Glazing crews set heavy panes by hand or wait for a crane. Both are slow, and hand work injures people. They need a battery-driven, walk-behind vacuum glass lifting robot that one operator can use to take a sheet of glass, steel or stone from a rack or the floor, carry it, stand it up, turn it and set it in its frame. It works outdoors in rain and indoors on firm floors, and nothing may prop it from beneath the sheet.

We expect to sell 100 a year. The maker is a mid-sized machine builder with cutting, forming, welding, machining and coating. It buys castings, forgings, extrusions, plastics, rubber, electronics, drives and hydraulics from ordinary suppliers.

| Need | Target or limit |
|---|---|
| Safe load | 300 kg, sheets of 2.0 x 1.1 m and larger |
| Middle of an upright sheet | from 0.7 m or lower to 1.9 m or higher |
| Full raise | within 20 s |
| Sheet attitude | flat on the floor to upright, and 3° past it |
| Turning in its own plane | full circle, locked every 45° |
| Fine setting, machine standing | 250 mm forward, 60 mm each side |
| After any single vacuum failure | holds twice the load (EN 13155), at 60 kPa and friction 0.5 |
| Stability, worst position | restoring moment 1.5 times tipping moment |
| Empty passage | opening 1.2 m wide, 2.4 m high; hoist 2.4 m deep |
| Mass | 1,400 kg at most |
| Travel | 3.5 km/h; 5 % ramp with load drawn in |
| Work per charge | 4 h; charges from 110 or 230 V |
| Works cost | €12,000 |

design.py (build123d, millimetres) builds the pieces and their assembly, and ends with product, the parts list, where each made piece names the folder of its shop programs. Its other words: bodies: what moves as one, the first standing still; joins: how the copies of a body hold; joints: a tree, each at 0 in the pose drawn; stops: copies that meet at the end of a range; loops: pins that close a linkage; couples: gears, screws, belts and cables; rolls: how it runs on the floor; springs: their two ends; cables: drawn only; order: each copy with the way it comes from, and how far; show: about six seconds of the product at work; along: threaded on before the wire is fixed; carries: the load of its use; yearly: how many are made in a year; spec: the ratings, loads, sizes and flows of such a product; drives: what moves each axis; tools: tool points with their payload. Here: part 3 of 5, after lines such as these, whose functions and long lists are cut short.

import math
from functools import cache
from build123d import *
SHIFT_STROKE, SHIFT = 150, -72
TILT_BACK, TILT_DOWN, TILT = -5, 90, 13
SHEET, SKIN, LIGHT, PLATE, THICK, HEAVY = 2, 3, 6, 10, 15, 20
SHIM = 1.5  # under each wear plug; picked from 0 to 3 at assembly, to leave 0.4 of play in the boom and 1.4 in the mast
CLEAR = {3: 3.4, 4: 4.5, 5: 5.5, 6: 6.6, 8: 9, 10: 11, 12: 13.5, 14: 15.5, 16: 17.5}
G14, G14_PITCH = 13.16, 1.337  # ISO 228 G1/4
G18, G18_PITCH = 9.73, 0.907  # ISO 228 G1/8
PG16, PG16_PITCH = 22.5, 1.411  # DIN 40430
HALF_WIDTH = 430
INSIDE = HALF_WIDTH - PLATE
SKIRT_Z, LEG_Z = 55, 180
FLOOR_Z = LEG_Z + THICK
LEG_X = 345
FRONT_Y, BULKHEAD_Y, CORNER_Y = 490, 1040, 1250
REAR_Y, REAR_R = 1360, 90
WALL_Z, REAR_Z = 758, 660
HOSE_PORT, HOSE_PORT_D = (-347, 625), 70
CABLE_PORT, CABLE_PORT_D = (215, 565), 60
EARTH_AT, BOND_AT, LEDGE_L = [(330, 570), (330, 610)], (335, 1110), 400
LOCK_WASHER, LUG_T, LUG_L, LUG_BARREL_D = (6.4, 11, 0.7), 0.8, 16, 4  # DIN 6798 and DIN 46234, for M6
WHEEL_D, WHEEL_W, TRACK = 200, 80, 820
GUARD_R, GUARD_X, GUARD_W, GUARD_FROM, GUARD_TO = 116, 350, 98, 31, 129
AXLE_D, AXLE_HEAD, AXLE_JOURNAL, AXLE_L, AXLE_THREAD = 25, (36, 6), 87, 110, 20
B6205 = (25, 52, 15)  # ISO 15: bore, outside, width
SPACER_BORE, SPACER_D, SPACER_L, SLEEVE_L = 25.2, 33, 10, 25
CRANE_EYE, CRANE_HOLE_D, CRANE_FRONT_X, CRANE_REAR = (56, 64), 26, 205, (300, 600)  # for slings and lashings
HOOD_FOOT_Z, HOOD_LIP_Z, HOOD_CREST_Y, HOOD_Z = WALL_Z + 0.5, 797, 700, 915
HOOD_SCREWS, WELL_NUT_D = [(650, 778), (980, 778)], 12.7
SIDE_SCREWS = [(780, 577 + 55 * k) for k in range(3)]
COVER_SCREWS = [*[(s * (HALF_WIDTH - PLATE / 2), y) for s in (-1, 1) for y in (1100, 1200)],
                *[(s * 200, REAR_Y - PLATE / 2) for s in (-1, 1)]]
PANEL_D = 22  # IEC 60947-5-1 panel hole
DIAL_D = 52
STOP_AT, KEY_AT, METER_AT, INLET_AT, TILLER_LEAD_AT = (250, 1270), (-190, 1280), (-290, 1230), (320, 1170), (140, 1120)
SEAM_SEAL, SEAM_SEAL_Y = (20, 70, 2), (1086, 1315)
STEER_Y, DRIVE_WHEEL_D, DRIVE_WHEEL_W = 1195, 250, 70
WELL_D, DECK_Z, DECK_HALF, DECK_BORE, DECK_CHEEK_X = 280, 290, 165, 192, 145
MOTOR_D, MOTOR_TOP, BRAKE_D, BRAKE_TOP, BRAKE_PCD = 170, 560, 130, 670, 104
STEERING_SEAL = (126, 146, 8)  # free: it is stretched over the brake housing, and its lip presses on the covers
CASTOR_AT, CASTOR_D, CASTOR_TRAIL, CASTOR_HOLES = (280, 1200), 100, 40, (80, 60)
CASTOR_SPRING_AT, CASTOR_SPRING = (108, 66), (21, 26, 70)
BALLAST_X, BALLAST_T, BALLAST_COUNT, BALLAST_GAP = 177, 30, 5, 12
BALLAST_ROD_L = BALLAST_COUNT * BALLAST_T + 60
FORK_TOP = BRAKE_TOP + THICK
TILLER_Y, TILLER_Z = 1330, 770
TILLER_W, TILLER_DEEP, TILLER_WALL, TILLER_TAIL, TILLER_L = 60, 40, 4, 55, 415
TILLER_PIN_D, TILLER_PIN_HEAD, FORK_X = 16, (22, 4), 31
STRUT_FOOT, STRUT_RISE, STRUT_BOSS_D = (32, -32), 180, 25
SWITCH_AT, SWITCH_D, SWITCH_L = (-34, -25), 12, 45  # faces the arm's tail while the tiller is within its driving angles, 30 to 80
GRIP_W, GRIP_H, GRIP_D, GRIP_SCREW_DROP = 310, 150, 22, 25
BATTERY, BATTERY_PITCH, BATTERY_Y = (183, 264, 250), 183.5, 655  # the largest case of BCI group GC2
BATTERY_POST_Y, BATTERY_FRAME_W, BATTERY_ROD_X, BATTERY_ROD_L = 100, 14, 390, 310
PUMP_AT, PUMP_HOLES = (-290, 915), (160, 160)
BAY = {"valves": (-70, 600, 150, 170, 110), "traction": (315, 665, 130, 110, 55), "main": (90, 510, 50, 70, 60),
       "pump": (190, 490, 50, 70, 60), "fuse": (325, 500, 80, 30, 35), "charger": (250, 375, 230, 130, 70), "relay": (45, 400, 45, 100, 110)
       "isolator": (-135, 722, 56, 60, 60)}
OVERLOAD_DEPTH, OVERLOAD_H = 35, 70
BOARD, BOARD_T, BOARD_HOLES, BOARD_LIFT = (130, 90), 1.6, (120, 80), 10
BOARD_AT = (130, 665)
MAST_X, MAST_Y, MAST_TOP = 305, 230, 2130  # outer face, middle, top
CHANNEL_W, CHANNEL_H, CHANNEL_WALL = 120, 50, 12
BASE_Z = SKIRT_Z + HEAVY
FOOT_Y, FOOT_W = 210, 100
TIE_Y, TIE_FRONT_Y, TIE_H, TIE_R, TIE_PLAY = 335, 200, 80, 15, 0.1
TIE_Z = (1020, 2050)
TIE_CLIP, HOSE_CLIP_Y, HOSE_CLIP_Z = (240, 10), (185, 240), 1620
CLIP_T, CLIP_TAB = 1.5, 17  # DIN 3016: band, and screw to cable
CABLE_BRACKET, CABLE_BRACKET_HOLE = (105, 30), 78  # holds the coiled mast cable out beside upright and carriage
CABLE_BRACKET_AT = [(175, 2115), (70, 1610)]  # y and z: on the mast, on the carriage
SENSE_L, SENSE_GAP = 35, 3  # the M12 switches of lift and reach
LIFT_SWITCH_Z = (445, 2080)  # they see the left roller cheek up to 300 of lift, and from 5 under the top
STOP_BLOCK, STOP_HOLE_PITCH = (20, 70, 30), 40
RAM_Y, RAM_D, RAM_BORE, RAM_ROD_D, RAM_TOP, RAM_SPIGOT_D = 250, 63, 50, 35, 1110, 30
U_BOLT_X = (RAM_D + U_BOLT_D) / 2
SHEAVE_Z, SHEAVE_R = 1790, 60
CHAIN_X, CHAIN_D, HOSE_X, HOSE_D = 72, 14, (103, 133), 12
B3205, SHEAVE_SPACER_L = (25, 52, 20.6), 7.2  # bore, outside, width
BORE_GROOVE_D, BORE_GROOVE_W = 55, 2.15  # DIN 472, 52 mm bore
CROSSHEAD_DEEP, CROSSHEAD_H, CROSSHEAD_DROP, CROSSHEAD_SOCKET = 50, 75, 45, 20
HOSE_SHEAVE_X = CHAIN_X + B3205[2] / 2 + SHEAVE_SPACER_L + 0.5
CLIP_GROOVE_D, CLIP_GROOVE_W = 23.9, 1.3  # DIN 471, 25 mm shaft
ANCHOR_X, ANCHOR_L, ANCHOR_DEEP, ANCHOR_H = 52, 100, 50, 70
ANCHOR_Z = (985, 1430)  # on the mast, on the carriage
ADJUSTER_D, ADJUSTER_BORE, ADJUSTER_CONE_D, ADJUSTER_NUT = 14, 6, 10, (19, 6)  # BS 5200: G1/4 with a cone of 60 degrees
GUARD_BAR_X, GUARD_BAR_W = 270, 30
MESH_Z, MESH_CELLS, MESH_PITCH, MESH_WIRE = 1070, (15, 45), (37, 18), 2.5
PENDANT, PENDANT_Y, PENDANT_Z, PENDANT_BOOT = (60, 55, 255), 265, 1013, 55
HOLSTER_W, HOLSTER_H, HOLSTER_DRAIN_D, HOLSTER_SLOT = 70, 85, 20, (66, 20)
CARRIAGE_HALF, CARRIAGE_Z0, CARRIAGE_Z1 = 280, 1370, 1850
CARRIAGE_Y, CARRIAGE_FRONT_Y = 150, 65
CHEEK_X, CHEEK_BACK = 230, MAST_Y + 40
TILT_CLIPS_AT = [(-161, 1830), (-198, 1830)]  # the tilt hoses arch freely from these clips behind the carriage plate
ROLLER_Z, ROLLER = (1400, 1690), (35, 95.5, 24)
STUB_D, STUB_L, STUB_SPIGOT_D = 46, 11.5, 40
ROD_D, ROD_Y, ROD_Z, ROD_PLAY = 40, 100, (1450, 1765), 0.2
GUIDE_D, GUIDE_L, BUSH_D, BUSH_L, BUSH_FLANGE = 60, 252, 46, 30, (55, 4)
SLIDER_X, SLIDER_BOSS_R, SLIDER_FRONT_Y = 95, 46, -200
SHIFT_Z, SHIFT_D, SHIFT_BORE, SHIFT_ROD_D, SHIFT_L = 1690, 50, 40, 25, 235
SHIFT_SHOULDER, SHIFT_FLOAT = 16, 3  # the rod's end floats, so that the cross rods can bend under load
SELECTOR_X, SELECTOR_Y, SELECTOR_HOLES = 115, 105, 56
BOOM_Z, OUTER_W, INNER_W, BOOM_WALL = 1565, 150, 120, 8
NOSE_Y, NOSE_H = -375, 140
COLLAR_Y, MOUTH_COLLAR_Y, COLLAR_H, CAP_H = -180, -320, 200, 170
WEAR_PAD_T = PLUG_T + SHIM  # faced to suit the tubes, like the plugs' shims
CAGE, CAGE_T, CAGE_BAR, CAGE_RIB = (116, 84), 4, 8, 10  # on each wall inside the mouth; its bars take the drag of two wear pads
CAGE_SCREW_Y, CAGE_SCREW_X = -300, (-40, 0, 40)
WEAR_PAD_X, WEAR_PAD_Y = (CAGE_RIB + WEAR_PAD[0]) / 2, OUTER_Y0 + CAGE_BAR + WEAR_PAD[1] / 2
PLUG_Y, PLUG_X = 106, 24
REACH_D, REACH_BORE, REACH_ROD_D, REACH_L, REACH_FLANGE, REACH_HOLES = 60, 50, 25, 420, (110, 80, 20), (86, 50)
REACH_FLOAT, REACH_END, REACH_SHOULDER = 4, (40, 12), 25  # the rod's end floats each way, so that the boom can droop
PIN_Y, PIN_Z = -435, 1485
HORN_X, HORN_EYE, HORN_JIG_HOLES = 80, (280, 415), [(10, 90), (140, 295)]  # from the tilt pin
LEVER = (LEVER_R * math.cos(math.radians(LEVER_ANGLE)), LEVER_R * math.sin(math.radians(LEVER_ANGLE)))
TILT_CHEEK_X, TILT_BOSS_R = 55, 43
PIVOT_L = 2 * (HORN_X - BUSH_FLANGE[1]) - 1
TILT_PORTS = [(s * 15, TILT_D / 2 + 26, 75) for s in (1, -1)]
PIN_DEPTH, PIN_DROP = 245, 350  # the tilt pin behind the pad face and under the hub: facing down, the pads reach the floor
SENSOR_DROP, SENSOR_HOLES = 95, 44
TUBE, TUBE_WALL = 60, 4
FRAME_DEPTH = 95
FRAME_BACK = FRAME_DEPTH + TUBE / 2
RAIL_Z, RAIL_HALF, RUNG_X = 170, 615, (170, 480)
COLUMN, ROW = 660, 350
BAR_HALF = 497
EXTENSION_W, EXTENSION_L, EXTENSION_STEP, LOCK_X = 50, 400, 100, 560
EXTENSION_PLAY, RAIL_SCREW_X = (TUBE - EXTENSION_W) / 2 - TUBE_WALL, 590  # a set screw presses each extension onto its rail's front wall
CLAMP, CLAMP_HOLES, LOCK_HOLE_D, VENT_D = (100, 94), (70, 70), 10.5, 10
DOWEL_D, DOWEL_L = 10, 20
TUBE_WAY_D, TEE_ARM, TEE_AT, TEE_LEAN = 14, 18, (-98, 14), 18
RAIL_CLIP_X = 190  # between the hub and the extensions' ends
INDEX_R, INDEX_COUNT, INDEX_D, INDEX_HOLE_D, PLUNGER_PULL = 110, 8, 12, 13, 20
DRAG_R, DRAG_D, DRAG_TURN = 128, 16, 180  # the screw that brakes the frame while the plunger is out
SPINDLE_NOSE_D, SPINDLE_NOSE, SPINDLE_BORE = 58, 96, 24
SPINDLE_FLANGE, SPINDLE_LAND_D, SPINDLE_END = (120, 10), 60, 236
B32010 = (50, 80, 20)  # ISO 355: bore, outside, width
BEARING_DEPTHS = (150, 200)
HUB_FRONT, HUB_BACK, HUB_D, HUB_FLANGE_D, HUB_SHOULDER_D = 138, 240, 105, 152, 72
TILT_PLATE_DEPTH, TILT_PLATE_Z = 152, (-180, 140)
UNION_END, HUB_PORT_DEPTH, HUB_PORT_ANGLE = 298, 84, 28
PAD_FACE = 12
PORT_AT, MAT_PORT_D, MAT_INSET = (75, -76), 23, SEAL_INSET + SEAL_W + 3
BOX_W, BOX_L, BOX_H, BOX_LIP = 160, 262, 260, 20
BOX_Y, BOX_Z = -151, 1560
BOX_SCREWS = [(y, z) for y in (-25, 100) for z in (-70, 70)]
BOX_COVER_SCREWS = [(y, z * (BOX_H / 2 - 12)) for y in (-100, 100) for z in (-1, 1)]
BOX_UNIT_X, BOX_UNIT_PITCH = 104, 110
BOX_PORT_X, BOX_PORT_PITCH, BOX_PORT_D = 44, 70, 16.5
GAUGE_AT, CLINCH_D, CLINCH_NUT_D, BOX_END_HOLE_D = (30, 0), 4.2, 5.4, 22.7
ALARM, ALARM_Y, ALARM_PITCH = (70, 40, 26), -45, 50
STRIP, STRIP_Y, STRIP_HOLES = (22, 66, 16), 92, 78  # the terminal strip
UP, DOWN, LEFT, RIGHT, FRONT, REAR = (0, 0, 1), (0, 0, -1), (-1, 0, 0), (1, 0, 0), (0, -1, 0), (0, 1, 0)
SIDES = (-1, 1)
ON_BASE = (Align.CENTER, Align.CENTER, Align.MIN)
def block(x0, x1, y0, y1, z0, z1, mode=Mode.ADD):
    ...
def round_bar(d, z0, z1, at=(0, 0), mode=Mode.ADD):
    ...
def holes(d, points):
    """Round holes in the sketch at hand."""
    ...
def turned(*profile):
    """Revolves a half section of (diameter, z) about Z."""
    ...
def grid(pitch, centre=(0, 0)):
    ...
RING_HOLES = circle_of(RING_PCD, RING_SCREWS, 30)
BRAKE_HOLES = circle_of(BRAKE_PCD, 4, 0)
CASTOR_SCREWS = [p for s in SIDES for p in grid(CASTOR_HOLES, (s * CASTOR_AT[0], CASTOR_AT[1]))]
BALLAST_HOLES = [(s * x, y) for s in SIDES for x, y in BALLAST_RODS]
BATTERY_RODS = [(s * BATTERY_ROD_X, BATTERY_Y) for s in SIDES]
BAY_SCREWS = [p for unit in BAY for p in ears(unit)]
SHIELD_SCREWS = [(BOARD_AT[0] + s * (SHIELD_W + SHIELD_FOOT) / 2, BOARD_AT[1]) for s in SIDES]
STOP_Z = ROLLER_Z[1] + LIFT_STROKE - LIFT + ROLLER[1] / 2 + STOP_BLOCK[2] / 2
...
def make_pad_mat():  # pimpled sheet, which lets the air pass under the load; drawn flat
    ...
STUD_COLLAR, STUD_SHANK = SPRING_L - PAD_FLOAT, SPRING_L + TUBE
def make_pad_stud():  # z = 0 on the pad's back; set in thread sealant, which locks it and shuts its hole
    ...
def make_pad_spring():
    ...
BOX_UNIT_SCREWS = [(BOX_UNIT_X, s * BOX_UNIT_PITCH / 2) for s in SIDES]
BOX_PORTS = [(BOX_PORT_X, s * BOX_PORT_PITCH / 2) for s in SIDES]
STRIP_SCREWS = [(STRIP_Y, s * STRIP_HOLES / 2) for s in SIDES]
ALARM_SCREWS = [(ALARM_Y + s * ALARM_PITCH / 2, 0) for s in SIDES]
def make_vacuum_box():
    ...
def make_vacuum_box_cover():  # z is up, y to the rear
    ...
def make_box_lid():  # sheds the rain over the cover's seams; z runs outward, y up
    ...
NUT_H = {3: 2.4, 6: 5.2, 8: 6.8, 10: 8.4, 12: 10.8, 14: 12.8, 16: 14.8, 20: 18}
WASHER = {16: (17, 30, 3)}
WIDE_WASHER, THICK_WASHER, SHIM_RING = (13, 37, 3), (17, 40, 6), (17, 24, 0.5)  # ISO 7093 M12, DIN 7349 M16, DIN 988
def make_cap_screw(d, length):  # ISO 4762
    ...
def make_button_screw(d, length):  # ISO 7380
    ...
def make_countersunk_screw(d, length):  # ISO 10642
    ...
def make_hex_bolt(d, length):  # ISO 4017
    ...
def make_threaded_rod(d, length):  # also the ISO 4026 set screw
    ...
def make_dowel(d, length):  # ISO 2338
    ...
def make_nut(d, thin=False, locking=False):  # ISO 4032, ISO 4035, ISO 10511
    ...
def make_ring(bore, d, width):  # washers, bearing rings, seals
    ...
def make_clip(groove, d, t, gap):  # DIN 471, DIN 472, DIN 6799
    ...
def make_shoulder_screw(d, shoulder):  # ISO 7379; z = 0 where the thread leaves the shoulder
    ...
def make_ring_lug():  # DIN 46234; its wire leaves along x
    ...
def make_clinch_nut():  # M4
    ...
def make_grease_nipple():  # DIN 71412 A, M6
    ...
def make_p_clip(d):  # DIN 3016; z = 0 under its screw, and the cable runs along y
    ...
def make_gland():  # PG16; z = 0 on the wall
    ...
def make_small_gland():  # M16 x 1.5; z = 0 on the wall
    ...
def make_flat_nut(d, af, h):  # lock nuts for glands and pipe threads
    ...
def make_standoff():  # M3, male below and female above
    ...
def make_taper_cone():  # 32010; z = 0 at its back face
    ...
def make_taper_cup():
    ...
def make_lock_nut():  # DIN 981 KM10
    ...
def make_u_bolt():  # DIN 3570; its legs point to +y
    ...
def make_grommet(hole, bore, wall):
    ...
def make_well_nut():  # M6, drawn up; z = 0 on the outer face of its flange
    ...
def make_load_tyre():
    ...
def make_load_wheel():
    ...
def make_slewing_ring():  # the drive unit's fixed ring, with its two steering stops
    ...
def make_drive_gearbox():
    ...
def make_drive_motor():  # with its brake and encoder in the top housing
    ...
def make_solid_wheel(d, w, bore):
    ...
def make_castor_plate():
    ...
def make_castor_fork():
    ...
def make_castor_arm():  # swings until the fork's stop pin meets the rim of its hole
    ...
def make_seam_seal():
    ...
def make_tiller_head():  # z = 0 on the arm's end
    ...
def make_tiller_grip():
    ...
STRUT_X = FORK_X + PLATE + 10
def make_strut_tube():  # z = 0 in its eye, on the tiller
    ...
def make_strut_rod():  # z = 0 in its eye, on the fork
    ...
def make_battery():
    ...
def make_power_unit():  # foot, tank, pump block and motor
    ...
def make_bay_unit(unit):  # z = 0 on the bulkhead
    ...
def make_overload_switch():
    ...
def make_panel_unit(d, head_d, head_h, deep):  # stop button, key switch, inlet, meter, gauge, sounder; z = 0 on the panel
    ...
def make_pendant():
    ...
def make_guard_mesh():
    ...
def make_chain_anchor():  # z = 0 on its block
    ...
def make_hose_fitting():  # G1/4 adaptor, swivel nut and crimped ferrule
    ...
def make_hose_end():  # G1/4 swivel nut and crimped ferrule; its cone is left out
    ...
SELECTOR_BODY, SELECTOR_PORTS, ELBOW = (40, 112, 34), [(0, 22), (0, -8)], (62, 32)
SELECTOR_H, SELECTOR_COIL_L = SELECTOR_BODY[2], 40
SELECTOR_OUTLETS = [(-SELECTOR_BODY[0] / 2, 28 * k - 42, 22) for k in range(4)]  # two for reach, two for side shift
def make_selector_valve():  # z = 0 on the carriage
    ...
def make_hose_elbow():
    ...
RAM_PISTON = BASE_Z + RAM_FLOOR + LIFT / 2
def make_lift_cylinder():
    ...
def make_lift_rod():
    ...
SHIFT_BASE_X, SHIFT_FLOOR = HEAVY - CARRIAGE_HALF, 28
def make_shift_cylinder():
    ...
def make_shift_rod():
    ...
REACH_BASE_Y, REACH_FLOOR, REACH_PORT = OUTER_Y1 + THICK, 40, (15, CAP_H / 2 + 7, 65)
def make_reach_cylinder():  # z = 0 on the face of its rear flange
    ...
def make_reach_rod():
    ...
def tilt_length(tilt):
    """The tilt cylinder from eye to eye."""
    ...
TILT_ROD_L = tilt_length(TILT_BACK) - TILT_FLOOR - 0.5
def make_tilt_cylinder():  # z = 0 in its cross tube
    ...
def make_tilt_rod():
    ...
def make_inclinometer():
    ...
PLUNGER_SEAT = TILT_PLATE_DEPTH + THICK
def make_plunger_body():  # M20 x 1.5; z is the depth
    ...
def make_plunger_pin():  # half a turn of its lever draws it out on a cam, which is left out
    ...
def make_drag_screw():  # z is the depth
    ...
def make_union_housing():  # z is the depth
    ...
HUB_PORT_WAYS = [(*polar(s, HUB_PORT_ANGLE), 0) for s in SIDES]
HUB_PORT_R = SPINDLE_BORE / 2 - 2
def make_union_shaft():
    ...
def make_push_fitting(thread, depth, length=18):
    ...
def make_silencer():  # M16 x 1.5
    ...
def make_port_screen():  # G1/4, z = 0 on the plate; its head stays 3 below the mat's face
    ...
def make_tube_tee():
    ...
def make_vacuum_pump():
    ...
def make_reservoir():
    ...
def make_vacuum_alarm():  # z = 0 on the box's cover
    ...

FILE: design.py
@cache
def make_terminal_strip():  # z = 0 on its standoffs
    with BuildPart() as part:
        with BuildSketch():
            RectangleRounded(STRIP[0], STRIP_HOLES + 10, 3)
            holes(CLEAR[3], [(0, z) for _, z in STRIP_SCREWS])
        extrude(amount=SHEET)
        Box(*STRIP, align=ON_BASE)
    return part.part


VALVE_TOP, TRAP_Y, TRAP_H = 78, -30, 55


@cache
def make_water_trap():
    with BuildPart() as part:
        turned((0, -7), (G18, -7), (G18, 0), (26, 0), (26, TRAP_H - 12), (13, TRAP_H - 10), (13, TRAP_H), (0, TRAP_H))
    return part.part


@cache
def make_vacuum_valve():  # filter, check valve, release valve and sensor on one block
    with BuildPart() as part:
        block(-17, 17, -55, 55, 0, 36)
        round_bar(30, 36, VALVE_TOP, (0, TRAP_Y))
        round_bar(24, 36, 66, (0, 28))
        round_bar(G18, VALVE_TOP - 8, VALVE_TOP, (0, TRAP_Y), Mode.SUBTRACT)
        for _, y in BOX_PORTS:
            round_bar(16, 0, 12, (0, y), Mode.SUBTRACT)
    return part.part


# ================================================================ places
def at(point, z=UP, x=None):
    return Plane(point, x_dir=x, z_dir=z).location


def side(x, y=0, z=0):
    """For a plate drawn in y and z; its thickness runs to the right."""
    return at((x, y, z), RIGHT, REAR)


def facing(y, x=0, z=0):
    """For a plate drawn in x and z; its thickness runs forward."""
    return at((x, y, z), FRONT, RIGHT)


def pair(x, t, y=0, z=0):
    return [side(-x - t, y, z), side(x, y, z)]


def outward(x, y=0, z=0):
    """Left and right, each with its z away from the middle."""
    return [at((s * x, y, z), (s, 0, 0), (0, s, 0)) for s in SIDES]


def spot(frame, point=(0, 0, 0)):
    return tuple((frame * Pos(point)).position)


def way(frame, direction):
    return tuple(Vector(spot(frame, direction)) - Vector(spot(frame)))


FLIP = Rot(180, 0, 0)
STEERING, TILLER = Pos(0, STEER_Y, 0), Pos(0, TILLER_Y, TILLER_Z)
CASTORS = [Pos(s * CASTOR_AT[0], CASTOR_AT[1], 0) for s in SIDES]
AXLES = outward(LEG_X, 0, WHEEL_D / 2)
WHEEL_BEARINGS = [axle * Pos(0, 0, HEAVY + SPACER_L + k * (B6205[2] + SLEEVE_L)) for axle in AXLES for k in (0, 1)]
STRUT_EYES = [spot(TILLER, (STRUT_X, 0, STRUT_RISE)), spot(TILLER, (STRUT_X, *STRUT_FOOT))]  # rod down, so that its oil damps the tiller's return
STRUT_WAY = tuple((Vector(STRUT_EYES[1]) - Vector(STRUT_EYES[0])).normalized())
BATTERY_X = [(k - 1.5) * BATTERY_PITCH for k in range(4)]
CLAMP_Z, BALLAST_TOP, COVER_Z = FLOOR_Z + BATTERY[2], FLOOR_Z + BALLAST_COUNT * BALLAST_T, REAR_Z + SKIN
CROSSHEAD = Pos(0, RAM_Y, SHEAVE_Z)
SHEAVE_BEARINGS = outward(CHAIN_X - B3205[2] / 2, RAM_Y, SHEAVE_Z)
ANCHORS = [Pos(0, RAM_Y + s * SHEAVE_R, z) * Rot(0, 0, a) for s, z in zip((1, -1), ANCHOR_Z) for a in (180, 0)]
ADJUSTERS = [place * Pos(x, 0, ANCHOR_H / 2) for place in ANCHORS for x in HOSE_X]
ADJUSTER_SEATS = [place * turn * Pos(0, 0, ANCHOR_H / 2) for turn in (Pos(), FLIP) for place in ADJUSTERS]
STUBS = [place for z in ROLLER_Z for place in outward(CHEEK_X + HEAVY, MAST_Y, z)]
SELECTOR = Pos(SELECTOR_X, SELECTOR_Y, CARRIAGE_Z1)
ELBOWS = [SELECTOR * Pos(*point, SELECTOR_H) for point in SELECTOR_PORTS]
SLIDER = Pos(SHIFT, 0, 0)
BOOM = facing(0, SHIFT, BOOM_Z)
PLUGS = [*[place * Pos(0, 0, STUB_L + ROLLER[2]) for place in STUBS], *[BOOM * on_wall(a, u, INNER_W / 2, -PLUG_Y).location for a, u in PLUG_SEATS]]
CAGES = [BOOM * on_wall(a, 0, OUTER_W / 2 - BOOM_WALL, -WEAR_PAD_Y).location for a in WALLS]
REACH_SWITCH = BOOM * REACH_SWITCH_SEAT.location * Pos(0, 0, SENSE_L + SENSE_GAP - (OUTER_W - INNER_W) / 2)
SWITCH_BRACKETS = [at((-CHEEK_X - THICK / 2, MAST_Y + CHANNEL_W / 2, z), REAR, RIGHT) for z in LIFT_SWITCH_Z]
LIFT_SWITCHES = [at((-CHEEK_X - THICK / 2, CHEEK_BACK + SENSE_GAP + SENSE_L, z), REAR, RIGHT) for z in LIFT_SWITCH_Z]
PIVOT = SLIDER * Pos(0, PIN_Y, PIN_Z)
BRACKET = PIVOT * Rot(TILT, 0, 0)
HEAD = BRACKET * Pos(0, -PIN_DEPTH, PIN_DROP)
HUB = HEAD * at((0, 0, 0), REAR, RIGHT)
HUB_BEARINGS = [HUB * Pos(0, 0, BEARING_DEPTHS[0]), HUB * Pos(0, 0, BEARING_DEPTHS[1] + B32010[2]) * FLIP]
PLUNGER = HEAD * at((0, 0, INDEX_R), REAR, RIGHT)
DRAG = HEAD * at((-DRAG_R, 0, 0), REAR, RIGHT)
TILT_EYES = [spot(PIVOT, (0, *HORN_EYE)), spot(BRACKET, (0, *LEVER))]
TILT_WAY = tuple((Vector(TILT_EYES[1]) - Vector(TILT_EYES[0])).normalized())
TILT_CYLINDER = at(TILT_EYES[0], TILT_WAY, RIGHT)
TILT_ELBOWS = [TILT_CYLINDER * at(mouth, REAR, DOWN) for mouth in TILT_PORTS]
OUTLETS = [SELECTOR * at(mouth, LEFT, REAR) for mouth in SELECTOR_OUTLETS]
SHIFT_CYLINDER = at((SHIFT_BASE_X, ROD_Y, SHIFT_Z), RIGHT, DOWN)
KEEPERS = [*[place for z in ROD_Z for place in outward(CARRIAGE_HALF, ROD_Y, z)], *[PIVOT * place for place in outward(HORN_X + THICK)],
           at((0, RAM_Y, SKIRT_Z), DOWN)]

RAIL_ENDS, EXTENSIONS = ([HEAD * outward(0, depth, j * RAIL_Z)[i] for i in (0, 1) for j in SIDES] for depth in (FRAME_DEPTH, FRAME_DEPTH - EXTENSION_PLAY))
LOCKS = [HEAD * Pos(i * LOCK_X, FRAME_DEPTH - EXTENSION_PLAY, j * RAIL_Z) for i in SIDES for j in SIDES]
RAIL_NUTS = [HEAD * at((i * RAIL_SCREW_X, FRAME_BACK, j * RAIL_Z), REAR, RIGHT) for i in SIDES for j in SIDES]
PADS = [HEAD * Pos(i * COLUMN, PAD_FACE, j * ROW) * Rot(0, 90 - 90 * j, 0) * facing(0) for i in (-1, 0, 1) for j in SIDES]
STUDS = [pad * Pos(*point, -THICK) * FLIP for pad in PADS for point in PAD_STUDS]
HALVES = [HEAD * Rot(0, a, 0) for a in (0, 180)]  # the right circuit is the left one turned over
INNER_TEE, OUTER_TEE = Pos(TEE_AT[0], FRAME_DEPTH, TEE_AT[1]) * Rot(0, -TEE_LEAN, 0), Pos(-RUNG_X[1] - TUBE, FRAME_DEPTH, 0) * Rot(0, 90, 0)
BOX_MIDDLE, BOX_OUT = SLIDER * Pos(0, BOX_Y, BOX_Z), Pos(SLIDER_X + THICK, 0, 0)
BOXES = [BOX_MIDDLE * Rot(0, a, 0) * BOX_OUT for a in (180, 0)]  # the left box is the right one turned over
BAYS = [BOX_MIDDLE * Rot(0, 0, a) * BOX_OUT for a in (180, 0)]  # the units in both stand upright
BOX_FLOOR = BOX_H / 2 - SHEET
BOARDS = [facing(BULKHEAD_Y - BOARD_LIFT, *BOARD_AT), *[place * side(SHEET + BOARD_LIFT) for place in BAYS]]
STRIPS = [place * side(SHEET + BOARD_LIFT, STRIP_Y) for place in BOXES]
OVERLOAD = Pos(BAY["valves"][0], BULKHEAD_Y - OVERLOAD_DEPTH, BAY["valves"][1] + BAY["valves"][3] / 2)
PENDANT_AT = (-MAST_X - TIE_PLAY - PLATE - HOLSTER_W / 2, PENDANT_Y, PENDANT_Z)
TIE_BACK = TIE_Y + PLATE
CRANE_EYES = [*pair(CRANE_FRONT_X, THICK, TIE_BACK, TIE_Z[1]), *pair(CRANE_REAR[0], THICK, REAR_Y, CRANE_REAR[1])]
TIE_CLIPS = [at((s * TIE_CLIP[0], TIE_Y, z + TIE_CLIP[1]), FRONT, x) for s, z, x in ((-1, TIE_Z[0], RIGHT), (-1, TIE_Z[1], DOWN), (1, TIE_Z[1], DOWN))]
HOSE_CLIPS = [at((s * CHEEK_X, y + CLIP_TAB, HOSE_CLIP_Z), (-s, 0, 0), REAR) for s in SIDES for y in HOSE_CLIP_Y]
TILT_CLIPS = [at((x, CARRIAGE_Y + THICK, z), REAR, RIGHT) for x, z in TILT_CLIPS_AT]
CABLE_BRACKETS = [facing(y + LIGHT, x, z) for x, (y, z) in zip((MAST_X, CARRIAGE_HALF), CABLE_BRACKET_AT)]
COIL_CLIPS = [place * Pos(CABLE_BRACKET_HOLE, 0, LIGHT) * Rot(0, 0, a) for place, a in zip(CABLE_BRACKETS, (0, 180))]
TUBE_CLIPS = [half * at((x, FRAME_BACK, z), REAR, w) for half in HALVES for x, z, w in ((-RAIL_CLIP_X, RAIL_Z, DOWN), (RAIL_CLIP_X, RAIL_Z, DOWN), (RUNG_X[1], 0, LEFT))]
SIDE_CLIPS = [at((s * INSIDE, y, z), (-s, 0, 0), REAR) for s in SIDES for y, z in SIDE_SCREWS]
EARTHS = [*[at((x, BULKHEAD_Y + PLATE, z), REAR, RIGHT) for x, z in EARTH_AT], at((*BOND_AT, REAR_Z), DOWN, LEFT)]
ON_WASHER, ON_LUG = Pos(0, 0, LOCK_WASHER[2]), Pos(0, 0, LOCK_WASHER[2] + LUG_T)
SWITCH = TILLER * at((-FORK_X, *SWITCH_AT), RIGHT)
BUSH_TUBES = [*[side(SHIFT, ROD_Y, z) for z in ROD_Z], BRACKET * side(0)]

if __name__ == "__main__":
    assembly = Compound(children=[
        # ---- chassis weldment
        Pos(0, 0, LEG_Z) * make_floor_plate(),  # Floor plate-1
        *[place * make_leg_plate() for place in pair(LEG_X, HEAVY)],  # Leg plate
        *[Pos(x, 0, LEG_Z) * make_leg_cover() for x in (-INSIDE, LEG_X)],  # Leg cover
        *[place * make_side_plate() for place in pair(INSIDE, PLATE)],  # Side plate
        *[place * Rot(0, 0, 180 - GUARD_TO) * make_wheel_guard() for place in pair(GUARD_X, GUARD_W, 0, WHEEL_D / 2)],  # Wheel guard
        facing(FRONT_Y + PLATE) * make_front_wall(),  # Front wall-1
        facing(BULKHEAD_Y + PLATE) * make_bulkhead(),  # Bulkhead-1
        side(0, BULKHEAD_Y + 1.5 * PLATE, REAR_Z - HEAVY / 2) * make_cover_ledge(),  # Cover ledge-1
        Pos(0, 0, 0) * make_rear_wall(),  # Rear wall-1
        *[place * make_deck_cheek() for place in pair(DECK_CHEEK_X, PLATE)],  # Deck cheek
        Pos(0, STEER_Y, DECK_Z) * make_drive_deck(),  # Drive deck-1
        Pos(0, BATTERY_Y, FLOOR_Z) * make_battery_frame(),  # Battery frame-1
        Pos(0, 0, SKIRT_Z) * make_mast_base(),  # Mast base-1
        *[Pos(s * MAST_X, MAST_Y, 0) * Rot(0, 0, 90 * s) * make_mast_upright() for s in SIDES],  # Mast upright
        *[Pos(s * (MAST_X + LEG_X) / 2, FOOT_Y, BASE_Z) * make_mast_foot() for s in SIDES],  # Mast foot
        *[place * make_mast_strut() for place in pair(MAST_X, PLATE)],  # Mast strut
        *[Pos(0, 0, z) * make_mast_tie() for z in TIE_Z],  # Mast tie
        Pos(0, RAM_Y, TIE_Z[0] - THICK / 2) * make_cylinder_saddle(),  # Cylinder saddle-1
        *[place * make_anchor_block() for place in ANCHORS],  # Anchor block
        Pos(PENDANT_AT) * make_pendant_holster(),  # Pendant holster-1
        Pos(PENDANT_AT) * Pos(0, 0, -SKIN) * make_holster_floor(),  # Holster floor-1
        *[place * make_crane_eye() for place in CRANE_EYES],  # Crane eye
        *[place * make_switch_bracket() for place in SWITCH_BRACKETS],  # Switch bracket
        *[place * make_cable_bracket() for place in CABLE_BRACKETS],  # Cable bracket
        # ---- front wheels
        *[place * make_stub_axle() for place in AXLES],  # Stub axle
        *[axle * Pos(0, 0, HEAVY) * make_bearing_spacer() for axle in AXLES],  # Bearing spacer
        *[place * Pos(0, 0, B6205[2]) * make_bearing_sleeve() for place in WHEEL_BEARINGS[::2]],  # Bearing sleeve
        *[place * make_ring(B6205[0], 33.6, B6205[2]) for place in WHEEL_BEARINGS],  # Bearing inner ring
        *[place * make_ring(34.2, B6205[1], B6205[2]) for place in WHEEL_BEARINGS],  # Bearing outer ring
        *[place * make_load_wheel() for place in outward(TRACK / 2, 0, WHEEL_D / 2)],  # Load wheel
        *[place * make_load_tyre() for place in outward(TRACK / 2, 0, WHEEL_D / 2)],  # Load tyre
        *[axle * Pos(0, 0, HEAVY + SPACER_L + 2 * B6205[2] + SLEEVE_L) * make_nut(AXLE_THREAD, locking=True) for axle in AXLES],  # Axle nut
        # ---- drive unit, castors and ballast
        STEERING * make_slewing_ring(),  # Slewing ring-1
        STEERING * make_drive_gearbox(),  # Drive gearbox-1
        STEERING * make_drive_motor(),  # Drive motor-1
        side(0, STEER_Y, DRIVE_WHEEL_D / 2) * make_solid_wheel(DRIVE_WHEEL_D, DRIVE_WHEEL_W, 40.1),  # Drive wheel-1
        *[STEERING * Pos(*p, DECK_Z + THICK) * make_cap_screw(8, 30) for p in RING_HOLES],  # Ring screw
        *[place * make_castor_plate() for place in CASTORS],  # Castor plate
        *[place * make_castor_fork() for place in CASTORS],  # Castor fork
        *[place * make_castor_arm() for place in CASTORS],  # Castor arm
        *[place * Pos(0, *CASTOR_SPRING_AT) * make_ring(*CASTOR_SPRING) for place in CASTORS],  # Castor spring
        *[place * side(0, CASTOR_TRAIL, CASTOR_D / 2) * make_solid_wheel(CASTOR_D, 40, 15.1) for place in CASTORS],  # Castor wheel
        *[at((*p, LEG_Z - LIGHT), DOWN) * make_cap_screw(10, 20) for p in CASTOR_SCREWS],  # Castor screw
        *[Pos(0, 0, FLOOR_Z + (k + flip) * BALLAST_T) * Rot(0, 180 * flip, 0) * make_ballast_plate() for flip in (1, 0) for k in range(BALLAST_COUNT)],  # Ballast plate
        *[Pos(*p, LEG_Z - 20 + BALLAST_ROD_L) * make_threaded_rod(16, BALLAST_ROD_L) for p in BALLAST_HOLES],  # Ballast rod
        *[Pos(*p, BALLAST_TOP) * make_ring(*WASHER[16]) for p in BALLAST_HOLES],  # Ballast washer
        *[Pos(*p, BALLAST_TOP + WASHER[16][2]) * make_nut(16) for p in BALLAST_HOLES],  # Ballast nut
        *[Pos(*p, LEG_Z) * FLIP * make_nut(16) for p in BALLAST_HOLES],  # Ballast nut
        # ---- battery bay
        *[Pos(x, BATTERY_Y, FLOOR_Z) * make_battery() for x in BATTERY_X],  # Battery
        Pos(0, BATTERY_Y, CLAMP_Z) * make_battery_clamp(),  # Battery clamp-1
        *[Pos(*p, LEG_Z - 18 + BATTERY_ROD_L) * make_threaded_rod(10, BATTERY_ROD_L) for p in BATTERY_RODS],  # Battery rod
        *[at((*p, z), w) * make_nut(10, locking=True) for z, w in ((CLAMP_Z + PLATE, UP), (LEG_Z, DOWN)) for p in BATTERY_RODS],  # Battery nut
        Pos(*PUMP_AT, FLOOR_Z) * make_power_unit(),  # Power unit-1
        *[Pos(*p, FLOOR_Z + LIGHT) * make_cap_screw(8, 20) for p in grid(PUMP_HOLES, PUMP_AT)],  # Power unit screw
        facing(BULKHEAD_Y, *BAY["valves"][:2]) * make_bay_unit("valves"),  # Valve block-1
        facing(BULKHEAD_Y, *BAY["traction"][:2]) * make_bay_unit("traction"),  # Traction controller-1
        *[facing(BULKHEAD_Y, *BAY[unit][:2]) * make_bay_unit("main") for unit in ("main", "pump")],  # Contactor
        facing(BULKHEAD_Y, *BAY["fuse"][:2]) * make_bay_unit("fuse"),  # Main fuse-1
        facing(BULKHEAD_Y, *BAY["charger"][:2]) * make_bay_unit("charger"),  # Charger-1
        facing(BULKHEAD_Y, *BAY["relay"][:2]) * make_bay_unit("relay"),  # Safety relay-1
        facing(BULKHEAD_Y, *BAY["isolator"][:2]) * make_bay_unit("isolator"),  # Battery isolator-1
        OVERLOAD * make_overload_switch(),  # Overload switch-1
        *[facing(BULKHEAD_Y - LIGHT, *p) * make_cap_screw(6, 16) for p in BAY_SCREWS],  # Bay screw
        *[facing(BULKHEAD_Y, *p) * make_standoff() for p in grid(BOARD_HOLES, BOARD_AT)],  # Board standoff
        *[place * make_control_board() for place in BOARDS],  # Control board
        *[place * Pos(*p, BOARD_T) * make_cap_screw(3, 6) for place in BOARDS for p in grid(BOARD_HOLES)],  # Board screw
        Pos(BOARD_AT[0], BULKHEAD_Y, BOARD_AT[1]) * Rot(0, 0, 180) * make_board_cover(),  # Board cover-1
        *[facing(BULKHEAD_Y - SHEET, *p) * make_button_screw(6, 12) for p in SHIELD_SCREWS],  # Board cover screw
        facing(FRONT_Y + PLATE, *HOSE_PORT) * make_grommet(HOSE_PORT_D, HOSE_PORT_D - 8, PLATE),  # Hose grommet-1
        facing(BULKHEAD_Y + PLATE, *CABLE_PORT) * make_grommet(CABLE_PORT_D, CABLE_PORT_D - 8, PLATE),  # Bulkhead grommet-1
        Pos(0, 0, HOOD_FOOT_Z) * make_hood(),  # Hood-1
        *[place * make_well_nut() for y, z in HOOD_SCREWS for place in outward(INSIDE, y, z)],  # Well nut
        *[place * make_button_screw(6, 25) for y, z in HOOD_SCREWS for place in outward(HALF_WIDTH, y, z)],  # Hood screw
        # ---- rear cover and tiller
        *[place * make_ring(*LOCK_WASHER) for place in EARTHS],  # Earth lock washer
        *[place * ON_WASHER * make_ring_lug() for place in EARTHS],  # Earth lug
        *[place * ON_LUG * make_cap_screw(6, 10) for place in EARTHS[:2]],  # Earth screw
        EARTHS[2] * ON_LUG * make_nut(6),  # Earth nut-1
        Pos(*BOND_AT, COVER_Z) * make_button_screw(6, 12),  # Cover earth screw-1
        Pos(0, 0, REAR_Z) * make_left_rear_cover(),  # Left rear cover-1
        Pos(0, 0, REAR_Z) * make_right_rear_cover(),  # Right rear cover-1
        *[Pos(*p, COVER_Z) * make_button_screw(5, 12) for p in COVER_SCREWS],  # Rear cover screw
        Pos(*STOP_AT, COVER_Z) * make_panel_unit(PANEL_D, 40, 30, 50),  # Emergency stop button-1
        Pos(*KEY_AT, COVER_Z) * make_panel_unit(PANEL_D, 30, 12, 45),  # Key switch-1
        Pos(*METER_AT, COVER_Z) * make_panel_unit(DIAL_D, 60, 6, 45),  # Battery meter-1
        Pos(*INLET_AT, COVER_Z) * make_panel_unit(PANEL_D, 32, 9, 35),  # Charging inlet-1
        *[Pos(*p, REAR_Z) * FLIP * make_ring(PANEL_D, 29, 6) for p in (STOP_AT, KEY_AT, INLET_AT)],  # Panel nut
        Pos(*METER_AT, REAR_Z) * FLIP * make_ring(DIAL_D, 60, 6),  # Dial nut-1
        Pos(*TILLER_LEAD_AT, REAR_Z) * make_grommet(BOX_PORT_D, 12, SKIN),  # Tiller grommet-1
        *[Pos(0, y, COVER_Z) * make_seam_seal() for y in SEAM_SEAL_Y],  # Seam seal
        Pos(0, STEER_Y, BRAKE_TOP - STEERING_SEAL[2]) * make_ring(*STEERING_SEAL),  # Steering seal-1
        Pos(0, STEER_Y, BRAKE_TOP) * make_steering_flange(),  # Steering flange-1
        *[STEERING * Pos(*p, FORK_TOP) * make_cap_screw(8, 30) for p in BRAKE_HOLES],  # Steering screw
        *[TILLER * place * make_fork_cheek() for place in pair(FORK_X, PLATE)],  # Fork cheek
        TILLER * side(0, -(TILLER_DEEP + HEAVY) / 2, (TILLER_DEEP + HEAVY) / 2) * make_tiller_stop(),  # Tiller stop-1
        TILLER * make_tiller_arm(),  # Tiller arm-1
        TILLER * side(TILLER_W / 2, 0, STRUT_RISE) * make_strut_boss(),  # Strut boss-1
        SWITCH * make_threaded_rod(SWITCH_D, SWITCH_L),  # Tiller switch-1
        SWITCH * Pos(0, 0, -PLATE) * FLIP * make_nut(SWITCH_D, thin=True),  # Tiller switch nut-1
        TILLER * side(-FORK_X - PLATE) * make_tiller_pin(),  # Tiller pin-1
        TILLER * side(TILLER_GRIP - FORK_X - PLATE) * make_clip(12, 23, 1.3, 10.4),  # Tiller clip-1
        TILLER * Pos(0, 0, TILLER_L) * make_tiller_head(),  # Tiller head-1
        TILLER * Pos(0, 0, TILLER_L) * make_tiller_grip(),  # Tiller grip-1
        TILLER * side(TILLER_W / 2, 0, TILLER_L - GRIP_SCREW_DROP) * make_hex_bolt(8, 70),  # Tiller bolt-1
        TILLER * at((-TILLER_W / 2, 0, TILLER_L - GRIP_SCREW_DROP), LEFT) * make_nut(8, locking=True),  # Tiller nut-1
        at(STRUT_EYES[0], STRUT_WAY, RIGHT) * make_strut_tube(),  # Gas strut-1
        at(STRUT_EYES[1], STRUT_WAY, RIGHT) * make_strut_rod(),  # Gas strut rod-1
        *[TILLER * side(FORK_X + PLATE, *p) * make_shoulder_screw(10, 16) for p in (STRUT_FOOT, (0, STRUT_RISE))],  # Strut screw
        # ---- lift
        Pos(0, RAM_Y, BASE_Z) * make_lift_cylinder(),  # Lift cylinder-1
        Pos(0, RAM_Y, RAM_PISTON) * make_lift_rod(),  # Lift rod-1
        Pos(0, RAM_Y, TIE_Z[0]) * make_u_bolt(),  # U-bolt-1
        *[at((s * U_BOLT_X, TIE_BACK, TIE_Z[0]), REAR) * make_nut(12, locking=True) for s in SIDES],  # U-bolt nut
        CROSSHEAD * make_crosshead(),  # Crosshead-1
        CROSSHEAD * side(0) * make_sheave_axle(),  # Sheave axle-1
        CROSSHEAD * Pos(0, 0, AXLE_D / 2 + 16) * make_threaded_rod(8, 16),  # Crosshead set screw-1
        CROSSHEAD * at((0, AXLE_D / 2 - 0.05 + 16, CROSSHEAD_SOCKET / 2 - CROSSHEAD_DROP), REAR) * make_threaded_rod(8, 16),  # Crosshead set screw-2
        *[place * Pos(0, 0, z) * make_sheave_spacer() for place in SHEAVE_BEARINGS for z in (-SHEAVE_SPACER_L, B3205[2])],  # Sheave spacer
        *[place * make_ring(B3205[0], 33.6, B3205[2]) for place in SHEAVE_BEARINGS],  # Sheave inner ring
        *[place * make_ring(34.2, B3205[1], B3205[2]) for place in SHEAVE_BEARINGS],  # Sheave outer ring
        *[place * make_chain_sheave() for place in outward(CHAIN_X, RAM_Y, SHEAVE_Z)],  # Chain sheave
        *[place * Pos(0, 0, B3205[2]) * make_clip(B3205[1] - 6, BORE_GROOVE_D, 2, 12) for place in SHEAVE_BEARINGS],  # Sheave circlip
        *[place * make_hose_sheave() for place in outward(HOSE_SHEAVE_X, RAM_Y, SHEAVE_Z)],  # Hose sheave
        *[place * make_clip(CLIP_GROOVE_D, 31, 1.2, 4) for place in outward(SHEAVE_CLIP_X, RAM_Y, SHEAVE_Z)],  # Circlip
        *[place * Pos(CHAIN_X, 0, ANCHOR_H) * make_chain_anchor() for place in ANCHORS],  # Chain anchor
        *[place * Pos(CHAIN_X, 0, -k * NUT_H[14]) * FLIP * make_nut(14) for k in (0, 1) for place in ANCHORS],  # Anchor nut
        *[place * Pos(CHAIN_X, 0, ANCHOR_H) * make_nut(14) for place in ANCHORS],  # Anchor nut
        *[place * make_hose_adjuster() for place in ADJUSTERS],  # Hose adjuster
        *[place * make_flat_nut(G14, *ADJUSTER_NUT) for place in ADJUSTER_SEATS],  # Adjuster nut
        *[place * Pos(0, 0, HOSE_END_Z) * make_hose_end() for place in ADJUSTER_SEATS],  # Hose end
        *[place * make_stop_block() for place in pair(MAST_X - CHANNEL_WALL - STOP_BLOCK[0], STOP_BLOCK[0], MAST_Y, STOP_Z)],  # Stop block
        *[outward(MAST_X, MAST_Y + s * STOP_HOLE_PITCH / 2, STOP_Z)[i] * make_cap_screw(8, 30) for i in (0, 1) for s in SIDES],  # Stop screw
        *[facing(TIE_BACK + LIGHT, s * GUARD_BAR_X) * make_guard_bar() for s in SIDES],  # Guard bar
        facing(TIE_BACK + LIGHT + MESH_WIRE, 0, MESH_Z + MESH_CELLS[1] * MESH_PITCH[1] / 2) * make_guard_mesh(),  # Guard mesh-1
        *[at((s * GUARD_BAR_X, TIE_BACK + LIGHT, z), REAR) * make_button_screw(8, 16) for s in SIDES for z in TIE_Z],  # Guard screw
        Pos(PENDANT_AT) * make_pendant(),  # Pendant-1
        *[place * make_threaded_rod(SWITCH_D, SENSE_L) for place in LIFT_SWITCHES],  # Lift switch
        *[place * face * make_nut(SWITCH_D, thin=True) for face in (FLIP, Pos(0, 0, LIGHT)) for place in SWITCH_BRACKETS],  # Lift switch nut
        # ---- clips for cables, tubes and hoses
        *[place * make_p_clip(8) for place in TIE_CLIPS + COIL_CLIPS + TUBE_CLIPS + SIDE_CLIPS[3:]],  # Cable clip
        *[place * make_p_clip(HOSE_D) for place in HOSE_CLIPS + TILT_CLIPS + SIDE_CLIPS[:3]],  # Hose clip
        *[place * Pos(0, 0, CLIP_T) * make_cap_screw(6, 10) for place in TIE_CLIPS + COIL_CLIPS + TUBE_CLIPS + HOSE_CLIPS + TILT_CLIPS],  # Clip screw
        *[place * Pos(0, 0, -PLATE) * FLIP * make_button_screw(6, 20) for place in SIDE_CLIPS],  # Side screw
        *[place * Pos(0, 0, CLIP_T) * make_nut(6, locking=True) for place in SIDE_CLIPS],  # Side nut
        # ---- carriage
        facing(CARRIAGE_Y + THICK) * make_carriage_plate(),  # Carriage plate-1
        *[Pos(0, 0, z) * make_carriage_bar() for z in (CARRIAGE_Z0, CARRIAGE_Z1 - HEAVY)],  # Carriage bar
        *[place * make_carriage_end() for place in pair(CARRIAGE_HALF - HEAVY, HEAVY)],  # Carriage end
        *[place * make_roller_cheek() for place in pair(CHEEK_X, HEAVY)],  # Roller cheek
        *[place * make_roller_stub() for place in STUBS],  # Roller stub
        *[place * Pos(0, 0, STUB_L) * make_ring(ROLLER[0], 52, ROLLER[2]) for place in STUBS],  # Mast roller inner ring
        *[place * Pos(0, 0, STUB_L) * make_ring(52.2, ROLLER[1], ROLLER[2]) for place in STUBS],  # Mast roller
        *[place * make_plug_shim() for place in PLUGS],  # Plug shim
        *[place * Pos(0, 0, SHIM) * make_wear_plug() for place in PLUGS],  # Wear plug
        *[side(0, ROD_Y, z) * make_cross_rod() for z in ROD_Z],  # Cross rod
        *[place * make_keeper() for place in KEEPERS],  # Keeper
        *[place * Pos(0, 0, LIGHT) * make_cap_screw(10, 25) for place in KEEPERS],  # Keeper screw, thread lock
        SELECTOR * make_selector_valve(),  # Selector valve-1
        *[Pos(*p, CARRIAGE_Z1 + LIGHT) * make_cap_screw(6, 16) for p in SELECTOR_SCREWS],  # Selector screw
        *[place * make_hose_elbow() for place in ELBOWS + TILT_ELBOWS],  # Hose elbow
        *[place * make_hose_fitting() for place in OUTLETS],  # Hose fitting
        SHIFT_CYLINDER * make_shift_cylinder(),  # Shift cylinder-1
        SHIFT_CYLINDER * Pos(0, 0, SHIFT_FLOOR + SHIFT + SHIFT_STROKE / 2) * make_shift_rod(),  # Shift rod-1
        at((-CARRIAGE_HALF, ROD_Y, SHIFT_Z), LEFT) * make_cap_screw(12, 35),  # Shift screw-1
        SLIDER * side(SLIDER_X, ROD_Y, SHIFT_Z) * make_shoulder_screw(SHIFT_SHOULDER, 16),  # Shift rod screw-1
        SLIDER * side(SLIDER_X + THICK, ROD_Y, SHIFT_Z) * make_ring(*SHIM_RING),  # Shift shim-1
        # ---- slider and boom
        SLIDER * side(-SLIDER_X - THICK) * make_left_slider_cheek(),  # Left slider cheek-1
        SLIDER * side(SLIDER_X) * make_right_slider_cheek(),  # Right slider cheek-1
        *[place * make_guide_tube() for place in BUSH_TUBES[:2]],  # Guide tube
        *[place * at((-GUIDE_D / 2, 0, 0), LEFT) * make_grease_nipple() for place in BUSH_TUBES],  # Grease nipple
        *[SLIDER * place * make_bronze_bush() for z in ROD_Z for place in outward(GUIDE_L / 2, ROD_Y, z)],  # Bronze bush
        BOOM * make_outer_boom(),  # Outer boom-1
        *[BOOM * Pos(0, 0, -y) * make_boom_collar() for y in (COLLAR_Y, MOUTH_COLLAR_Y)],  # Boom collar
        BOOM * Pos(0, 0, -REACH_BASE_Y) * make_boom_cap(),  # Boom cap-1
        *[place * Pos(0, 0, -CAGE_T) * make_pad_cage() for place in CAGES],  # Pad cage

        *[place * Pos(s * WEAR_PAD_X, 0, -WEAR_PAD_T) * make_wear_pad() for place in CAGES for s in SIDES],  # Wear pad
        REACH_SWITCH * make_threaded_rod(SWITCH_D, SENSE_L),  # Reach switch-1
        BOOM * REACH_SWITCH_SEAT.location * make_nut(SWITCH_D, thin=True),  # Reach switch nut-1
        *[BOOM * on_wall(a, u, OUTER_W / 2, -CAGE_SCREW_Y).location * make_button_screw(8, 12) for a, u in CAGE_SCREWS],  # Wear pad screw, thread lock
        BOOM * make_inner_boom(),  # Inner boom-1
        BOOM * Pos(0, 0, -PLUG_Y - HEAVY / 2) * make_tail_plate(),  # Tail plate-1
        BOOM * Pos(0, 0, -NOSE_Y) * make_nose_plate(),  # Nose plate-1
        *[PIVOT * place * make_horn() for place in pair(HORN_X, THICK)],  # Horn
        BOOM * Pos(0, 0, -REACH_BASE_Y) * make_reach_cylinder(),  # Reach cylinder-1
        BOOM * Pos(0, 0, REACH_FLOOR - REACH_BASE_Y) * make_reach_rod(),  # Reach rod-1
        *[BOOM * Pos(*p, -REACH_BASE_Y - PLATE) * FLIP * make_cap_screw(10, 25) for p in grid(REACH_HOLES)],  # Reach flange screw
        BOOM * Pos(0, 0, -NOSE_Y) * make_shoulder_screw(SHIFT_SHOULDER, REACH_SHOULDER),  # Reach rod screw-1
        BOOM * Pos(0, 0, THICK - NOSE_Y) * make_ring(*THICK_WASHER),  # Reach thrust washer-1
        BOOM * Pos(0, 0, THICK - NOSE_Y + THICK_WASHER[2]) * make_ring(*WASHER[16]),  # Reach washer-1
        BOOM * Pos(0, 0, THICK - NOSE_Y + THICK_WASHER[2] + WASHER[16][2]) * make_ring(*SHIM_RING),  # Reach shim-1
        # ---- tilt
        PIVOT * side(0) * make_tilt_pin(),  # Tilt pin-1
        BUSH_TUBES[2] * make_pivot_tube(),  # Pivot tube-1
        *[BRACKET * place * make_bronze_bush() for place in outward(PIVOT_L / 2)],  # Bronze bush
        *[BRACKET * place * make_tilt_cheek() for place in pair(TILT_CHEEK_X, THICK)],  # Tilt cheek
        HEAD * facing(TILT_PLATE_DEPTH + THICK) * make_tilt_plate(),  # Tilt plate-1
        PLUNGER * make_plunger_boss(),  # Plunger boss-1
        TILT_CYLINDER * make_tilt_cylinder(),  # Tilt cylinder-1
        TILT_CYLINDER * Pos(0, 0, tilt_length(TILT) - TILT_ROD_L) * make_tilt_rod(),  # Tilt rod-1
        PIVOT * side(-HORN_X - THICK, *HORN_EYE) * make_horn_pin(),  # Horn pin-1
        BRACKET * side(-TILT_CHEEK_X - THICK, *LEVER) * make_lever_pin(),  # Lever pin-1
        PIVOT * side(HORN_GRIP - HORN_X - THICK, *HORN_EYE) * make_clip(CLIP_GROOVE_D, 31, 1.2, 4),  # Circlip-3
        BRACKET * side(LEVER_GRIP - TILT_CHEEK_X - THICK, *LEVER) * make_clip(CLIP_GROOVE_D, 31, 1.2, 4),  # Circlip-4
        HEAD * at((0, PLUNGER_SEAT, -SENSOR_DROP), REAR, RIGHT) * make_inclinometer(),  # Inclinometer-1
        *[HEAD * at((s * SENSOR_HOLES / 2, PLUNGER_SEAT + 4, -SENSOR_DROP), REAR) * make_cap_screw(5, 16) for s in SIDES],  # Inclinometer screw
        # ---- hub
        HUB * make_hub_housing(),  # Hub housing-1
        *[HUB * Pos(*p, HUB_FRONT) * FLIP * make_countersunk_screw(8, 30) for p in HUB_HOLES],  # Hub screw
        *[place * make_taper_cone() for place in HUB_BEARINGS],  # Hub bearing cone
        *[place * make_taper_cup() for place in HUB_BEARINGS],  # Hub bearing cup
        HUB * Pos(0, 0, HUB_FRONT + 2) * make_ring(SPINDLE_LAND_D, B32010[1], 8),  # Hub seal-1
        HUB * Pos(0, 0, BEARING_DEPTHS[1] + B32010[2]) * make_lock_nut(),  # Spindle lock nut-1
        HUB * make_union_housing(),  # Rotary union-1
        HUB * make_union_shaft(),  # Rotary union shaft-1
        *[HUB * Pos(*p, HUB_BACK + LIGHT) * make_cap_screw(5, 16) for p in UNION_HOLES],  # Union screw
        HUB * at((0, SPINDLE_BORE / 2 - 0.05 + 16, SPINDLE_SCREW_DEPTH), REAR) * make_threaded_rod(6, 16),  # Union set screw-1
        *[HUB * at(Vector(0, 0, HUB_PORT_DEPTH) + Vector(w) * HUB_PORT_R, w) * make_push_fitting(G18, 6) for w in HUB_PORT_WAYS],  # Hub fitting
        PLUNGER * make_plunger_body(),  # Index plunger-1
        PLUNGER * make_plunger_pin(),  # Index pin-1
        DRAG * make_drag_screw(),  # Drag screw-1
        # ---- frame and pads
        HUB * make_spindle(),  # Spindle-1
        HEAD * facing(FRAME_BACK) * make_centre_plate(),  # Centre plate-1
        *[HEAD * side(0, FRAME_DEPTH, s * RAIL_Z) * make_rail() for s in SIDES],  # Rail
        *[HEAD * Pos(s * x, FRAME_DEPTH, 0) * make_rung() for x in RUNG_X for s in SIDES],  # Rung
        *[HEAD * Pos(0, FRAME_DEPTH, 0) * Rot(0, a, 0) * make_middle_arm() for a in (180, 0)],  # Middle arm
        *[half * Pos(-COLUMN, FRAME_DEPTH, 0) * make_pad_bar() for half in HALVES],  # Pad bar
        *[HEAD * at((i * COLUMN, FRAME_DEPTH, j * BAR_HALF), (0, 0, j)) * make_tube_cap() for i in (-1, 0, 1) for j in SIDES],  # Tube cap
        *[place * make_rail_extension() for place in EXTENSIONS],  # Rail extension
        *[place * Pos(0, 0, CLAMP_X) * make_clamp_seat() for place in RAIL_ENDS],  # Clamp seat
        *[place * Pos(0, 0, CLAMP_X) * make_dowel(DOWEL_D, DOWEL_L) for place in RAIL_ENDS],  # Clamp dowel
        *[place * Pos(0, 0, COLUMN + TUBE / 2) * make_clamp_plate() for place in RAIL_ENDS],  # Clamp plate
        *[place * Pos(*p, CLAMP_X) * FLIP * make_hex_bolt(8, 100) for place in RAIL_ENDS for p in grid(CLAMP_HOLES)],  # Clamp bolt
        *[place * Pos(*p, COLUMN + TUBE / 2 + PLATE) * make_nut(8, locking=True) for place in RAIL_ENDS for p in grid(CLAMP_HOLES)],  # Clamp nut
        *[place * Pos(0, 0, -TUBE / 2) * make_shoulder_screw(10, TUBE) for place in LOCKS],  # Lock bolt
        *[place * Pos(0, 0, -TUBE / 2) * FLIP * make_nut(8, locking=True) for place in LOCKS],  # Lock nut
        *[place * make_nut(8) for place in RAIL_NUTS],  # Rail nut
        *[place * Pos(0, 0, 16 - TUBE_WALL - 2 * EXTENSION_PLAY) * make_threaded_rod(8, 16) for place in RAIL_NUTS],  # Rail set screw
        *[place * make_pad_plate() for place in PADS],  # Pad plate
        *[place * make_pad_seal() for place in PADS],  # Suction pad seal
        *[place * make_pad_mat() for place in PADS],  # Pad mat
        *[place * Pos(*PORT_AT, 0) * make_port_screen() for place in PADS],  # Port screen
        *[place * Pos(*PORT_AT, -THICK) * FLIP * make_push_fitting(G14, 8) for place in PADS],  # Pad fitting
        *[place * make_pad_stud() for place in STUDS],  # Pad stud
        *[place * make_pad_spring() for place in STUDS],  # Pad spring
        *[place * Pos(0, 0, STUD_SHANK) * make_ring(*WIDE_WASHER) for place in STUDS],  # Pad washer
        *[place * Pos(0, 0, STUD_SHANK + WIDE_WASHER[2]) * make_nut(12, locking=True) for place in STUDS],  # Pad nut
        *[half * tee * make_tube_tee() for tee in (INNER_TEE, OUTER_TEE) for half in HALVES],  # Tube tee
        # ---- vacuum boxes
        *[place * facing(0) * make_vacuum_box() for place in BOXES],  # Vacuum box
        *[place * side(SHEET, *p) * make_button_screw(8, 16) for place in BOXES for p in BOX_SCREWS],  # Vacuum box screw
        *[place * side(0, *p) * make_ring(3, CLINCH_D, SHEET + BOARD_LIFT) for place in BAYS for p in grid(BOARD_HOLES)],  # Clinch standoff
        *[place * side(0, *p) * make_ring(3, CLINCH_D, SHEET + BOARD_LIFT) for place in BOXES for p in STRIP_SCREWS],  # Clinch standoff
        *[place * make_terminal_strip() for place in STRIPS],  # Terminal strip
        *[place * Pos(0, z, SHEET) * make_cap_screw(3, 6) for place in STRIPS for _, z in STRIP_SCREWS],  # Strip screw
        *[place * Pos(BOX_UNIT_X, 0, -BOX_FLOOR) * make_vacuum_pump() for place in BAYS],  # Vacuum pump
        *[place * Pos(BOX_UNIT_X, 0, BOX_FLOOR) * FLIP * make_reservoir() for place in BAYS],  # Vacuum reservoir
        *[place * at((*p, z), w) * make_button_screw(6, 12) for z, w in ((-BOX_H / 2, DOWN), (BOX_H / 2 + SHEET, UP)) for place in BAYS for p in BOX_UNIT_SCREWS],  # Vacuum unit screw
        *[place * Pos(BOX_PORT_X, 0, -BOX_FLOOR) * make_vacuum_valve() for place in BAYS],  # Vacuum valve
        *[place * Pos(BOX_PORT_X, TRAP_Y, VALVE_TOP - BOX_FLOOR) * make_water_trap() for place in BAYS],  # Water trap
        *[place * Pos(*p, -BOX_H / 2) * FLIP * make_silencer() for place in BAYS for p in BOX_PORTS],  # Silencer
        *[place * side(0, 0, BOX_H / 2) * make_box_lid() for place in BAYS],  # Box lid
        *[place * Pos(*p, BOX_H / 2 + SHEET) * make_small_gland() for place in BAYS for p in BOX_PORTS],  # Lid gland
        *[place * Pos(*p, BOX_FLOOR) * FLIP * make_flat_nut(16, 19, 4) for place in BAYS for p in BOX_PORTS],  # Lid gland nut
        *[place * at((BOX_W - 2 * SHEET, *p), LEFT) * make_clinch_nut() for place in BOXES for p in BOX_COVER_SCREWS],  # Clinch nut
        *[place * make_vacuum_box_cover() for place in BOXES],  # Vacuum box cover
        *[place * side(BOX_W, *p) * make_button_screw(4, 8) for place in BOXES for p in BOX_COVER_SCREWS],  # Box cover screw
        *[place * side(BOX_W - SHEET, ALARM_Y) * FLIP * make_vacuum_alarm() for place in BOXES],  # Vacuum alarm
        *[place * side(BOX_W, *p) * make_button_screw(4, 8) for place in BOXES for p in ALARM_SCREWS],  # Alarm screw
        *[place * facing(-BOX_L / 2, BOX_W / 2) * make_panel_unit(PANEL_D, 26, 4, 30) for place in BOXES],  # Sounder
        *[place * facing(SHEET - BOX_L / 2, BOX_W / 2) * FLIP * make_ring(PANEL_D, 29, 6) for place in BOXES],  # Panel nut
        *[place * side(BOX_W, *GAUGE_AT) * make_panel_unit(DIAL_D, 60, 6, 18) for place in BOXES],  # Vacuum gauge
        *[place * side(BOX_W - SHEET, *GAUGE_AT) * FLIP * make_ring(DIAL_D, 60, 6) for place in BOXES],  # Dial nut
        *[place * at((BOX_W / 2, BOX_L / 2, 0), REAR) * make_gland() for place in BOXES],  # Cable gland
        *[place * at((BOX_W / 2, BOX_L / 2 - SHEET, 0), FRONT) * make_ring(PG16, 30, 6) for place in BOXES],  # Gland nut
    ])

# ================================================================ bill of materials
S235, S355, DC01, ACETAL = "mild steel S235", "structural steel S355", "steel DC01", "acetal (POM)"
FREE_CUTTING = "free-cutting steel 11SMnPb30"
ALLOY = "alloy steel 42CrMo4"  # bought quenched and tempered
DARK, GREY, YELLOW, ZINC, BLACK = "#34373c paint", "#62686e paint", "#eda400 paint", "zinc steel", "black rubber"
WHEEL_BODIES, CHAIN_SHEAVES, HOSE_SHEAVES = ["left wheel", "right wheel"], ["left sheave", "right sheave"], ["left hose sheave", "right hose sheave"]
CASTOR_FORKS, CASTOR_ARMS, CASTOR_WHEELS = ([f"left castor{part}", f"right castor{part}"] for part in ("", " arm", " wheel"))
ROLLERS, PAD_BODIES = [f"roller {k}" for k in range(1, 5)], [f"pad {k}" for k in range(1, 7)]
STUD_BODIES = [body for body in PAD_BODIES for _ in PAD_STUDS]
CHASSIS, STEER, ARM, RAM, CARRIAGE, SLIDE, REACH, TILTING, FRAME = ([body] for body in (
    "chassis", "steering", "tiller", "ram", "carriage", "slider", "boom", "tilt bracket", "frame"))

MADE = {  # piece: the body of each copy, material, finish
    "Floor plate": (CHASSIS, S235, DARK), "Leg plate": (CHASSIS * 2, S355, DARK), "Leg cover": (CHASSIS * 2, S235, DARK),
    "Side plate": (CHASSIS * 2, S235, DARK), "Wheel guard": (CHASSIS * 2, S235, DARK), "Front wall": (CHASSIS, S235, DARK),
